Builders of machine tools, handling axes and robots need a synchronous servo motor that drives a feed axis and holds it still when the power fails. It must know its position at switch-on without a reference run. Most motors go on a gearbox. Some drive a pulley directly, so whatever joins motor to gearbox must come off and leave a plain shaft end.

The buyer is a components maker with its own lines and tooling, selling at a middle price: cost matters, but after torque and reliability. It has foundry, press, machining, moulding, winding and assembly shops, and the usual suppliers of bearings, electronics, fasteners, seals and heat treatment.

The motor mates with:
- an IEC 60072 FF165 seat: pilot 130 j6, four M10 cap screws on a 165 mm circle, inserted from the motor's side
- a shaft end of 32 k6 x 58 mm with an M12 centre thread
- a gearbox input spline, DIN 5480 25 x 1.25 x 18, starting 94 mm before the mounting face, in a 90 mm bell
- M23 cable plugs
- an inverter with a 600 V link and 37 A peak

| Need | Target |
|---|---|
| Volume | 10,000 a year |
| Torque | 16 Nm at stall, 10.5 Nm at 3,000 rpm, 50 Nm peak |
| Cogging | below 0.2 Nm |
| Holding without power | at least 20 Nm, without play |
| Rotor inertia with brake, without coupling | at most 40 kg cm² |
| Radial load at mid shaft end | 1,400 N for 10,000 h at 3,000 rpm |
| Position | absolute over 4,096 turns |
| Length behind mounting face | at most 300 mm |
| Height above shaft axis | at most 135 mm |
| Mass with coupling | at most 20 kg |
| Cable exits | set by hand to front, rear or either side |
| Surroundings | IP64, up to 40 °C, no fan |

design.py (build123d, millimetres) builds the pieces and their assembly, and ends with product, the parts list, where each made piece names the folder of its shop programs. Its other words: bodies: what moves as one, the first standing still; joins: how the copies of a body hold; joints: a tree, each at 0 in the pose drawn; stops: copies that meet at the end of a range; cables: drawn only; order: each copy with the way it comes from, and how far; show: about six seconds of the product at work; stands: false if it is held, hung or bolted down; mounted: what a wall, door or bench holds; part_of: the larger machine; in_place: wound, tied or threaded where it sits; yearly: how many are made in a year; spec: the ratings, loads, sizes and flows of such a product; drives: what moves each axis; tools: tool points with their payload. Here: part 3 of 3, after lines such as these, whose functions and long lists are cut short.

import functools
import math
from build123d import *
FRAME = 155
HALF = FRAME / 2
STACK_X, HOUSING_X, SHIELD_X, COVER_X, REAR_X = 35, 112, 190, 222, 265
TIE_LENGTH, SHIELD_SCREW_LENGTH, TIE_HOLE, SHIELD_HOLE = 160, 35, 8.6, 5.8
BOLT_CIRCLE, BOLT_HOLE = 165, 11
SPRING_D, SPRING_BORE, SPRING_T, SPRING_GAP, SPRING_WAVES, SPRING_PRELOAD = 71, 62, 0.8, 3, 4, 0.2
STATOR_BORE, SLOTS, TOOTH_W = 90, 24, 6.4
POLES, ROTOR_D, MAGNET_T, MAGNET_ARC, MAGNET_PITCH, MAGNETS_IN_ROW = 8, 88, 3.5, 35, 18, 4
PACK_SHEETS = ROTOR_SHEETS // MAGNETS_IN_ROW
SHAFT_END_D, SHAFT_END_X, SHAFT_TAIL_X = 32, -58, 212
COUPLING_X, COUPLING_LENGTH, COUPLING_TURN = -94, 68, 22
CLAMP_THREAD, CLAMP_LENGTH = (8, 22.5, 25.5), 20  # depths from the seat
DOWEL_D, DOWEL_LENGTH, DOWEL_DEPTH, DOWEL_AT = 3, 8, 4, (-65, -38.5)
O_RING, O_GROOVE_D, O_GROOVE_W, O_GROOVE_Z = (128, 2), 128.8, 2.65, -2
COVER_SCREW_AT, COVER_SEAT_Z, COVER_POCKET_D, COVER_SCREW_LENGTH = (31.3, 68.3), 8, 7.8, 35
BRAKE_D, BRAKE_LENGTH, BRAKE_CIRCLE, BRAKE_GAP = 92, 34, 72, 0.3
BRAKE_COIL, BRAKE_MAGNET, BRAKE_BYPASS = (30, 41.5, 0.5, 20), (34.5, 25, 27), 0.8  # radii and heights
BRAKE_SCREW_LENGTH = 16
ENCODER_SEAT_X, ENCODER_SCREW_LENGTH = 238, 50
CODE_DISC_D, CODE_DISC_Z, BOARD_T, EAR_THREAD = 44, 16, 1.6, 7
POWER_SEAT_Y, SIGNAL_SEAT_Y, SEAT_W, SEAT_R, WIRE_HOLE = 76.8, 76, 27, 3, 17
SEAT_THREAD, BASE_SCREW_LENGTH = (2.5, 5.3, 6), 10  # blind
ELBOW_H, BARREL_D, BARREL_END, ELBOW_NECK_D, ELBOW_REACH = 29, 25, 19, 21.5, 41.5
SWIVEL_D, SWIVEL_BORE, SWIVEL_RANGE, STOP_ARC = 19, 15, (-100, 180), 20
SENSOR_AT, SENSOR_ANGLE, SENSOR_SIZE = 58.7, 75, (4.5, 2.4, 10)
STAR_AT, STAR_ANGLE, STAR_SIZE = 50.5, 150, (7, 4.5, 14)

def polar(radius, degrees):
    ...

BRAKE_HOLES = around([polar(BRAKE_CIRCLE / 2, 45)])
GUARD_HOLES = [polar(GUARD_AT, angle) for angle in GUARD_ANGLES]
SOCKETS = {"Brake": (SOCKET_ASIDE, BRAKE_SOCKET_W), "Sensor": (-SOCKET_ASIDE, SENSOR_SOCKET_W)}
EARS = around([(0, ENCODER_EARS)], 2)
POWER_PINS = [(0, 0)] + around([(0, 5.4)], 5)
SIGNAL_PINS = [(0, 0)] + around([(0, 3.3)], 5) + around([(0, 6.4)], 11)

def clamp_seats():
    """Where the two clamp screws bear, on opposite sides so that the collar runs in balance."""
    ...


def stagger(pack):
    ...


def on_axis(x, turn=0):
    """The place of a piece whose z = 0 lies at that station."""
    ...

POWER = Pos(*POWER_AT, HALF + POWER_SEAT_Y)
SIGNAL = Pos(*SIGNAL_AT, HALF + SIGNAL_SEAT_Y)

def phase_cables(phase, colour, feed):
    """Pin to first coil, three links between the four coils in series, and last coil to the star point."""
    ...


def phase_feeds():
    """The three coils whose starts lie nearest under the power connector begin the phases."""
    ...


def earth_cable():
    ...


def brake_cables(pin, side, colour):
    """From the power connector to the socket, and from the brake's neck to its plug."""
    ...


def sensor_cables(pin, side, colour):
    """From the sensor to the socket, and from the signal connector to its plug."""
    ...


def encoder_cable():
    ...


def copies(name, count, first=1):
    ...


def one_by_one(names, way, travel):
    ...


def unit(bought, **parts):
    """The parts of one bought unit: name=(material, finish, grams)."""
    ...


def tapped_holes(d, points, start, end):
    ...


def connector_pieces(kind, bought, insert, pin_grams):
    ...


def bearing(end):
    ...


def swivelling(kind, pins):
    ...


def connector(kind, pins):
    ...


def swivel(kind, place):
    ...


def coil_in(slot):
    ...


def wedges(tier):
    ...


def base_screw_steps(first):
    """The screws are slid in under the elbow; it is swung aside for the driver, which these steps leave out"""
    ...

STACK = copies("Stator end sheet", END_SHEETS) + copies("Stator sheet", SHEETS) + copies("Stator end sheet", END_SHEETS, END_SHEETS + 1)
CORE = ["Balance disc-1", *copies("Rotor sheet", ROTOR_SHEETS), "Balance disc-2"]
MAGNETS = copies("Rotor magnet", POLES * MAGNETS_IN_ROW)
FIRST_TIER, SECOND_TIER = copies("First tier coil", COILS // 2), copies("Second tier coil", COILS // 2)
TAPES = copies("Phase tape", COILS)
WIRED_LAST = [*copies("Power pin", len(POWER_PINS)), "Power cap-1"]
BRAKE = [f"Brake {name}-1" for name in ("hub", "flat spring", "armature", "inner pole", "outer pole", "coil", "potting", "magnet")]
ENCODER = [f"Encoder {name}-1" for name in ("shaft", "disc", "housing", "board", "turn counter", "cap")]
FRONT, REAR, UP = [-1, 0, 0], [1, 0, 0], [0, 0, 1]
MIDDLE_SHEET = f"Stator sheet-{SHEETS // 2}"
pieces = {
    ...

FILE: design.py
    **unit(f"wave spring {SPRING_D} x {SPRING_BORE} x {SPRING_T}, {SPRING_WAVES} waves, 5 high when free, 240 N at {SPRING_GAP}", Wave_spring=("spring steel", "blackened steel", 6)),
    **unit(
        "permanent-magnet holding brake 22 Nm, 24 V DC 0.9 A",
        Brake_hub=("steel", "steel", 490), Brake_flat_spring=("spring steel", "blackened steel", 14), Brake_armature=("steel", "steel", 250),
        Brake_inner_pole=("steel", "zinc steel", 565), Brake_outer_pole=("steel", "zinc steel", 335), Brake_magnet=("NdFeB", "dark grey plastic", 41),
        Brake_coil=("copper", "copper", 177), Brake_potting=("epoxy", "black plastic", 33),
    ),
    **unit(
        "optical multiturn absolute encoder 58 mm, 2048 periods, 4096 turns, EnDat, 5 V 0.2 A",
        Encoder_housing=("aluminium", "aluminium", 110), Encoder_shaft=("stainless steel", "stainless steel", 28), Encoder_disc=("glass", "clear", 4),
        Encoder_board=("FR4", "green plastic", 14), Encoder_turn_counter=("PA6-GF30", "white plastic", 14), Encoder_cap=("zinc", "aluminium", 55),
    ),
    **unit("12-pin keyed board plug", Encoder_plug=("PA6", "black plastic", 2)),
    **connector_pieces("Power", "M23 angled swivel power connector, 6 pins, 630 V 30 A, IP67", "#a8321e", 0.7),
    **connector_pieces("Signal", "M23 angled swivel signal connector, 17 pins, 125 V 3.6 A, IP67", "#2f6b3c", 0.2),
    "Shield seal": {"bought": f"ORING {O_RING[0]}x{O_RING[1]}", "material": "rubber FKM"},
    "Dowel": {"bought": f"ISO2338 {DOWEL_D}x{DOWEL_LENGTH}"},
    "Tie screw": {"bought": f"ISO4762 M8x{TIE_LENGTH}", "finish": "zinc steel"},  # at 10 Nm
    "Shield screw": {"bought": f"ISO4762 M5x{SHIELD_SCREW_LENGTH}", "finish": "zinc steel"},
    "Brake screw": {"bought": f"ISO4762 M5x{BRAKE_SCREW_LENGTH}"},  # crosswise, at 3 Nm
    "Cover screw": {"bought": f"ISO4762 M4x{COVER_SCREW_LENGTH}", "finish": "zinc steel"},
    "Clamp screw": {"bought": f"ISO4762 M8x{CLAMP_LENGTH}", "finish": "zinc steel"},  # class 10.9
    "Encoder screw": {"bought": f"ISO4762 M5x{ENCODER_SCREW_LENGTH}"},
    "Connector screw": {"bought": f"ISO7380 M2.5x{BASE_SCREW_LENGTH}", "finish": "zinc steel"},
    "Plate screw": {"bought": "ISO4762 M4x8"},
    "Guard screw": {"bought": "ISO4762 M4x8"},
    "Ear screw": {"bought": "ISO7380 M3x6"},
    "Earth screw": {"bought": "ISO4762 M4x8", "finish": "zinc steel"},
    "Earth washer": {"bought": "DIN137 M4"},
}
pieces["Brake inner pole"]["threads"] = tapped_holes(5, BRAKE_HOLES, BRAKE_LENGTH, BRAKE_MAGNET[2])
pieces["Encoder housing"]["threads"] = tapped_holes(3, EARS, 0, EAR_THREAD)
for name in ("Bore circlip", "Shaft circlip", "Core circlip", "Wave spring"):
    pieces[name]["flexible"] = True

product = {
    "name": "Synchronous servo motor 1FK7083, 16 Nm, with holding brake, absolute encoder and clamp coupling",
    "yearly": 10000,
    "pieces": pieces,
    "bodies": {
        "frame": ["Front shield-1"],
        "rotor": ["Shaft-1", *CORE, *MAGNETS, *copies("Balance putty", 2), "Bandage-1", *bearing("Front")[:2], *bearing("Rear")[:2], "Shaft circlip-1", "Core circlip-1", *BRAKE[:3], *ENCODER[:2], "Encoder screw-1", "Coupling-1", *copies("Clamp screw", 2)],
        "power elbow": swivelling("Power", POWER_PINS),
        "signal elbow": swivelling("Signal", SIGNAL_PINS),
    },
    "joins": [
        # The stack is interlocked in the die. The dip in resin seals it, and binds all that lies in its slots and heads.
        # A film of sealant closes its two joints to the castings; it is not drawn
        *[[a, b, "glue"] for a, b in zip(STACK, STACK[1:])],
        *[[name, MIDDLE_SHEET, "glue"] for name in copies("Slot liner", SLOTS)],
        *[[f"Slot {part}-{slot + 1}", coil_in(slot), "glue"] for part in ("liner", "wedge") for slot in range(SLOTS)],
        *[[name, FIRST_TIER[0], "glue"] for name in copies("Phase separator", 2)],
        *[[name, SECOND_TIER[k % len(SECOND_TIER)], "glue"] for k, name in enumerate(TAPES)],
        *[[f"{end} lacing-1", FIRST_TIER[0], "glue"] for end in ("Front", "Rear")],
        ["Temperature sensor-1", TAPES[len(SECOND_TIER) + SENSOR_ANGLE // 60], "glue"],
        ["Star point crimp-1", TAPES[len(SECOND_TIER) + STAR_ANGLE // 60], "glue"],
        ["Earth pin-1", "Brake housing-1", "press"],
        ["Earth pin-1", STACK[-1], "press"],
        ["Cable tie-1", "Lead guard-1", "tie"],
        *[[f"{kind} socket-1", "Lead guard-1", "snap"] for kind in SOCKETS],
        ["Cover gasket-1", "Encoder cover-1", "glue"],  # cut from sheet with a self-adhesive back
        *[[name, "Shaft-1", "press"] for name in (*CORE, BRAKE[0], bearing("Front")[0], bearing("Rear")[0])],
        *[[name, CORE[(k % MAGNETS_IN_ROW) * PACK_SHEETS + PACK_SHEETS // 2], "glue"] for k, name in enumerate(MAGNETS)],
        ["Bandage-1", MAGNETS[1], "glue"],  # wound under tension over all magnets, its start stuck down and its tail welded
        *[[f"Balance putty-{k}", f"Balance disc-{k}", "glue"] for k in (1, 2)],
        ["Dowel-1", "Brake housing-1", "press"],
        *[[name, "Brake housing-1", "glue"] for name in copies("Warning sign", 2)],
        ["Encoder plug-1", "Encoder board-1", "press"],  # plugged in by hand, and held by its contacts' springs
        *[[f"{kind} plug-1", f"{kind} socket-1", "press"] for kind in SOCKETS],  # likewise, and latched
        ["Coupling-1", "Shaft-1", "clamp"],  # holds 160 Nm with both screws at 35 Nm
        # Threadlocker, which a key can break, is on the screws of coupling, brake, guard and encoder
        ["Encoder screw-1", "Shaft-1", "glue"],
        *[[name, "Coupling-1", "glue"] for name in copies("Clamp screw", 2)],
        *[[name, "Brake inner pole-1", "glue"] for name in copies("Brake screw", 4)],
        *[[name, "Brake housing-1", "glue"] for name in copies("Guard screw", len(GUARD_HOLES))],
        *[[name, "Rear shield-1", "glue"] for name in copies("Plate screw", 2)],
        *[[name, "Encoder housing-1", "glue"] for name in copies("Ear screw", 2)],
    ],
    "joints": [
        {"name": "shaft", "type": "hinge", "on": "frame", "moves": "rotor", "at": [0, 0, HALF], "axis": REAR},
        swivel("Power", POWER),
        swivel("Signal", SIGNAL),
    ],
    "stops": [{"joint": f"{kind.lower()} swivel", "at": end, "between": [f"{kind} elbow-1", f"{kind} base-1"]} for kind in ("Power", "Signal") for end in SWIVEL_RANGE],
    # Direct drive: 1.52 Nm/A gives 10.5 Nm at the rated 3,000 rpm, 16 Nm at stall, and 50 Nm at 37 A as the iron saturates
    "drives": [{"joint": "shaft", "by": [MIDDLE_SHEET, MAGNETS[1]], "rated": 10.5, "peak": 50, "speed": 18000, "brake": True}],
    # A motor is rated for torque and shaft load, which stand under spec, and has no payload
    "tools": [{"on": "Coupling-1", "at": [COUPLING_X, 0, HALF], "payload_kg": 0}],
    # Rails, all from the inverter in its cabinet, which also holds fuses, overload trip, stop button, safe torque-off and surge suppression:
    #   U, V, W: 600 V link, 7.4 A rated, 37 A peak; three power pins, 1.5 mm2 leads, four coils a phase in series, star point
    #   earth: the middle power pin, 1.5 mm2, ring terminal on the brake housing; on to the stack by the spring pin and the interlocks
    #   brake: 24 V DC 0.9 A from the inverter's brake output; two power pins, 0.5 mm2, plus on the red lead; plug and socket under the cover
    #   encoder: 5 V 0.2 A, sine, cosine and EnDat; 12 signal pins, plug on the encoder's board; the cores are drawn as one cable
    #   temperature: 2 mA from the inverter's sensor input; two signal pins, 0.25 mm2; plug and socket under the cover
    "cables": [
        *[lead for phase, feed in enumerate(phase_feeds()) for lead in phase_cables(phase, ("black", "red", "blue")[phase], feed)],
        earth_cable(),
        *brake_cables(POWER_PINS[3], 1, "red"),
        *brake_cables(POWER_PINS[4], -1, "black"),
        encoder_cable(),
        *sensor_cables(SIGNAL_PINS[11], 1, "white"),
        *sensor_cables(SIGNAL_PINS[12], -1, "brown"),
    ],
    "order": [
        {"group": "stator", "steps": [
            {"put": STACK[:1]},
            *one_by_one(STACK[1:], REAR, 5),
            {"put": copies("Slot liner", SLOTS), "from": REAR, "travel": 85},
            # One stroke of the tool draws a tier's coils in through the slots' mouths, and pushes their wedges in behind the wires.
            # The heads are formed afterwards, so each tier's wedges are listed before its coils
            {"put": wedges(FIRST_TIER), "from": REAR, "travel": 85},
            {"put": FIRST_TIER, "in_place": "wound"},
            {"put": ["Phase separator-1"], "from": FRONT, "travel": 10},
            {"put": ["Phase separator-2"], "from": REAR, "travel": 10},
            {"put": wedges(SECOND_TIER), "from": REAR, "travel": 100},
            {"put": SECOND_TIER, "in_place": "wound"},
            *[{"put": [name], "in_place": "wound"} for name in TAPES],
            {"put": ["Temperature sensor-1", "Star point crimp-1"], "from": REAR, "travel": 10},
            {"put": ["Front lacing-1", "Rear lacing-1"], "in_place": "tied"},
        ]},
        {"group": "housing", "steps": [
            {"put": ["Brake housing-1"]},
            {"put": ["Dowel-1"], "from": REAR, "travel": 10},
            {"put": ["Earth pin-1"], "from": FRONT, "travel": 10},
            {"put": ["Wire bush-1"], "from": UP, "travel": 12},
            *one_by_one(["Earth lug-1", "Earth washer-1", "Earth screw-1"], FRONT, 75),
        ]},
        {"group": "guard", "steps": [
            {"put": ["Lead guard-1"]},
            {"put": [f"{kind} socket-1" for kind in SOCKETS], "from": FRONT, "travel": 60},
            {"put": ["Cable tie-1"], "in_place": "tied"},
        ]},
        {"group": "shield", "steps": [
            {"put": ["Rear shield-1"]},
            {"put": ["Shield seal-1"], "from": FRONT, "travel": 10},
            {"put": ["Wire bush-2"], "from": UP, "travel": 12},
        ]},
        {"group": "rotor", "steps": [
            {"put": ["Shaft-1"]},
            *one_by_one(CORE, REAR, 180),  # the sheets are pressed on as four packs, which a fixture turns to their steps
            {"put": ["Core circlip-1"], "from": REAR, "travel": 105},
            # The gluing fixture presses each row against its nibs, and closes it up toward the end at which they stop it.
            *[{"put": [name], "from": [0, *polar(1, k // MAGNETS_IN_ROW * 360 / POLES + stagger(k % MAGNETS_IN_ROW))], "travel": 10} for k, name in enumerate(MAGNETS)],
            {"put": ["Bandage-1"], "in_place": "wound"},
            {"put": BRAKE[:3], "from": REAR, "travel": 75},
            # The rotor is balanced to G2.5 with the brake's hub and armature on it.
            {"put": ["Balance putty-1"], "from": FRONT, "travel": 10},
            {"put": ["Balance putty-2"], "path": [[15, 0, 0], [0, 0, 40]]},
            {"put": bearing("Front"), "from": FRONT, "travel": 95},
            {"put": BRAKE[3:], "from": REAR, "travel": 60},
            {"put": bearing("Rear"), "from": REAR, "travel": 25},
            {"put": ["Shaft circlip-1"], "from": REAR, "travel": 10},
            {"put": ["@shield"], "from": REAR, "travel": 35},
            {"put": copies("Brake screw", 4), "from": REAR, "travel": 40},
        ]},

        {"group": "encoder", "steps": [
            {"put": ENCODER},
            {"put": ["Torque plate-1"], "from": FRONT, "travel": 20},
            {"put": copies("Ear screw", 2), "from": FRONT, "travel": 25},
        ]},
        {"group": "cover", "steps": [
            {"put": ["Encoder cover-1"]},
            {"put": ["Cover gasket-1"], "from": FRONT, "travel": 10},
        ]},
        {"put": ["Front shield-1"]},
        {"put": ["Bore circlip-1"], "from": FRONT, "travel": 20},
        {"put": ["Wave spring-1"], "from": REAR, "travel": 30},
        {"put": ["@stator"], "from": REAR, "travel": 25},
        {"put": ["@housing"], "from": REAR, "travel": 35},
        {"put": copies("Tie screw", 4), "from": REAR, "travel": 180},
        # The phase, earth and brake leads carry their crimped pins. They are drawn up through the bush and out of the open elbow,
        # and the pins are latched into the insert from behind.
        {"put": [name for name in connector("Power", POWER_PINS) if name not in WIRED_LAST], "from": UP, "travel": 10},
        *base_screw_steps(1),
        {"put": WIRED_LAST[:-1], "from": REAR, "travel": 55},
        {"put": WIRED_LAST[-1:], "from": [1, 0, 1], "travel": 20},
        # The sockets are snapped in and their leads tied at the housing's open mouth; the slack stays outside the guard's tube.
        {"put": ["@guard"], "from": REAR, "travel": 55},
        {"put": copies("Guard screw", len(GUARD_HOLES)), "from": REAR, "travel": 20},
        # No lead joins the rotor's group to the housing until the two plugs go in.
        {"put": ["@rotor"], "from": REAR, "travel": 255},
        {"put": copies("Shield screw", 4), "from": REAR, "travel": 50},
        # The signal connector comes wired and tested; its two plugs go through the bush one after the other.
        {"put": connector("Signal", SIGNAL_PINS), "from": UP, "travel": 10},
        *base_screw_steps(5),
        {"put": [f"{kind} plug-1" for kind in SOCKETS], "from": REAR, "travel": 40},
        {"put": ["@encoder"], "from": REAR, "travel": 30},
        {"put": ["Encoder screw-1"], "from": REAR, "travel": 70},
        {"put": copies("Plate screw", 2), "from": REAR, "travel": 50},
        {"put": ["Encoder plug-1"], "from": UP, "travel": 15},
        {"put": ["@cover"], "from": REAR, "travel": 40},
        {"put": copies("Cover screw", 4), "from": REAR, "travel": 60},
        {"put": ["Coupling-1"], "from": FRONT, "travel": 40},
        *[{"put": [f"Clamp screw-{k + 1}"], "from": list(Plane(on_axis(0, COUPLING_TURN) * seat.location).z_dir), "travel": 45} for k, seat in enumerate(clamp_seats())],
        *[{"put": [f"Warning sign-{k + 1}"], "from": [0, side, 0], "travel": 10} for k, side in enumerate((1, -1))],
    ],
    "show": [
        {"move": {"power swivel": 90, "signal swivel": -90}, "seconds": 1},
        {"move": {"shaft": 90}, "seconds": 0.7},
        {"move": {"shaft": 900}, "seconds": 2, "steady": True},
        {"move": {"shaft": 0}, "seconds": 1.8},
        {"move": {"power swivel": 0, "signal swivel": 0}, "seconds": 1},
    ],
    "stands": False,
    "mounted": ["Front shield-1"],
    "part_of": "feed axis of a machine tool or robot",
    "spec": {
        "size": [REAR_X - COUPLING_X, FRAME, HALF + POWER_SEAT_Y + ELBOW_H + BARREL_D / 2],
        "grams": 17500,
        "mates": [["Front shield-1", f"PCD {BOLT_CIRCLE}"], ["Shaft-1", "M12"]],
        "volts": 400,
        "watts": 3300,
        "ip": 64,
        "loads": [{"joint": "shaft", "newton_metres": 50}, {"on": "Shaft-1", "newtons": 1400, "way": [0, 0, -1], "at": [SHAFT_END_X / 2, 0, HALF]}],
    },
}
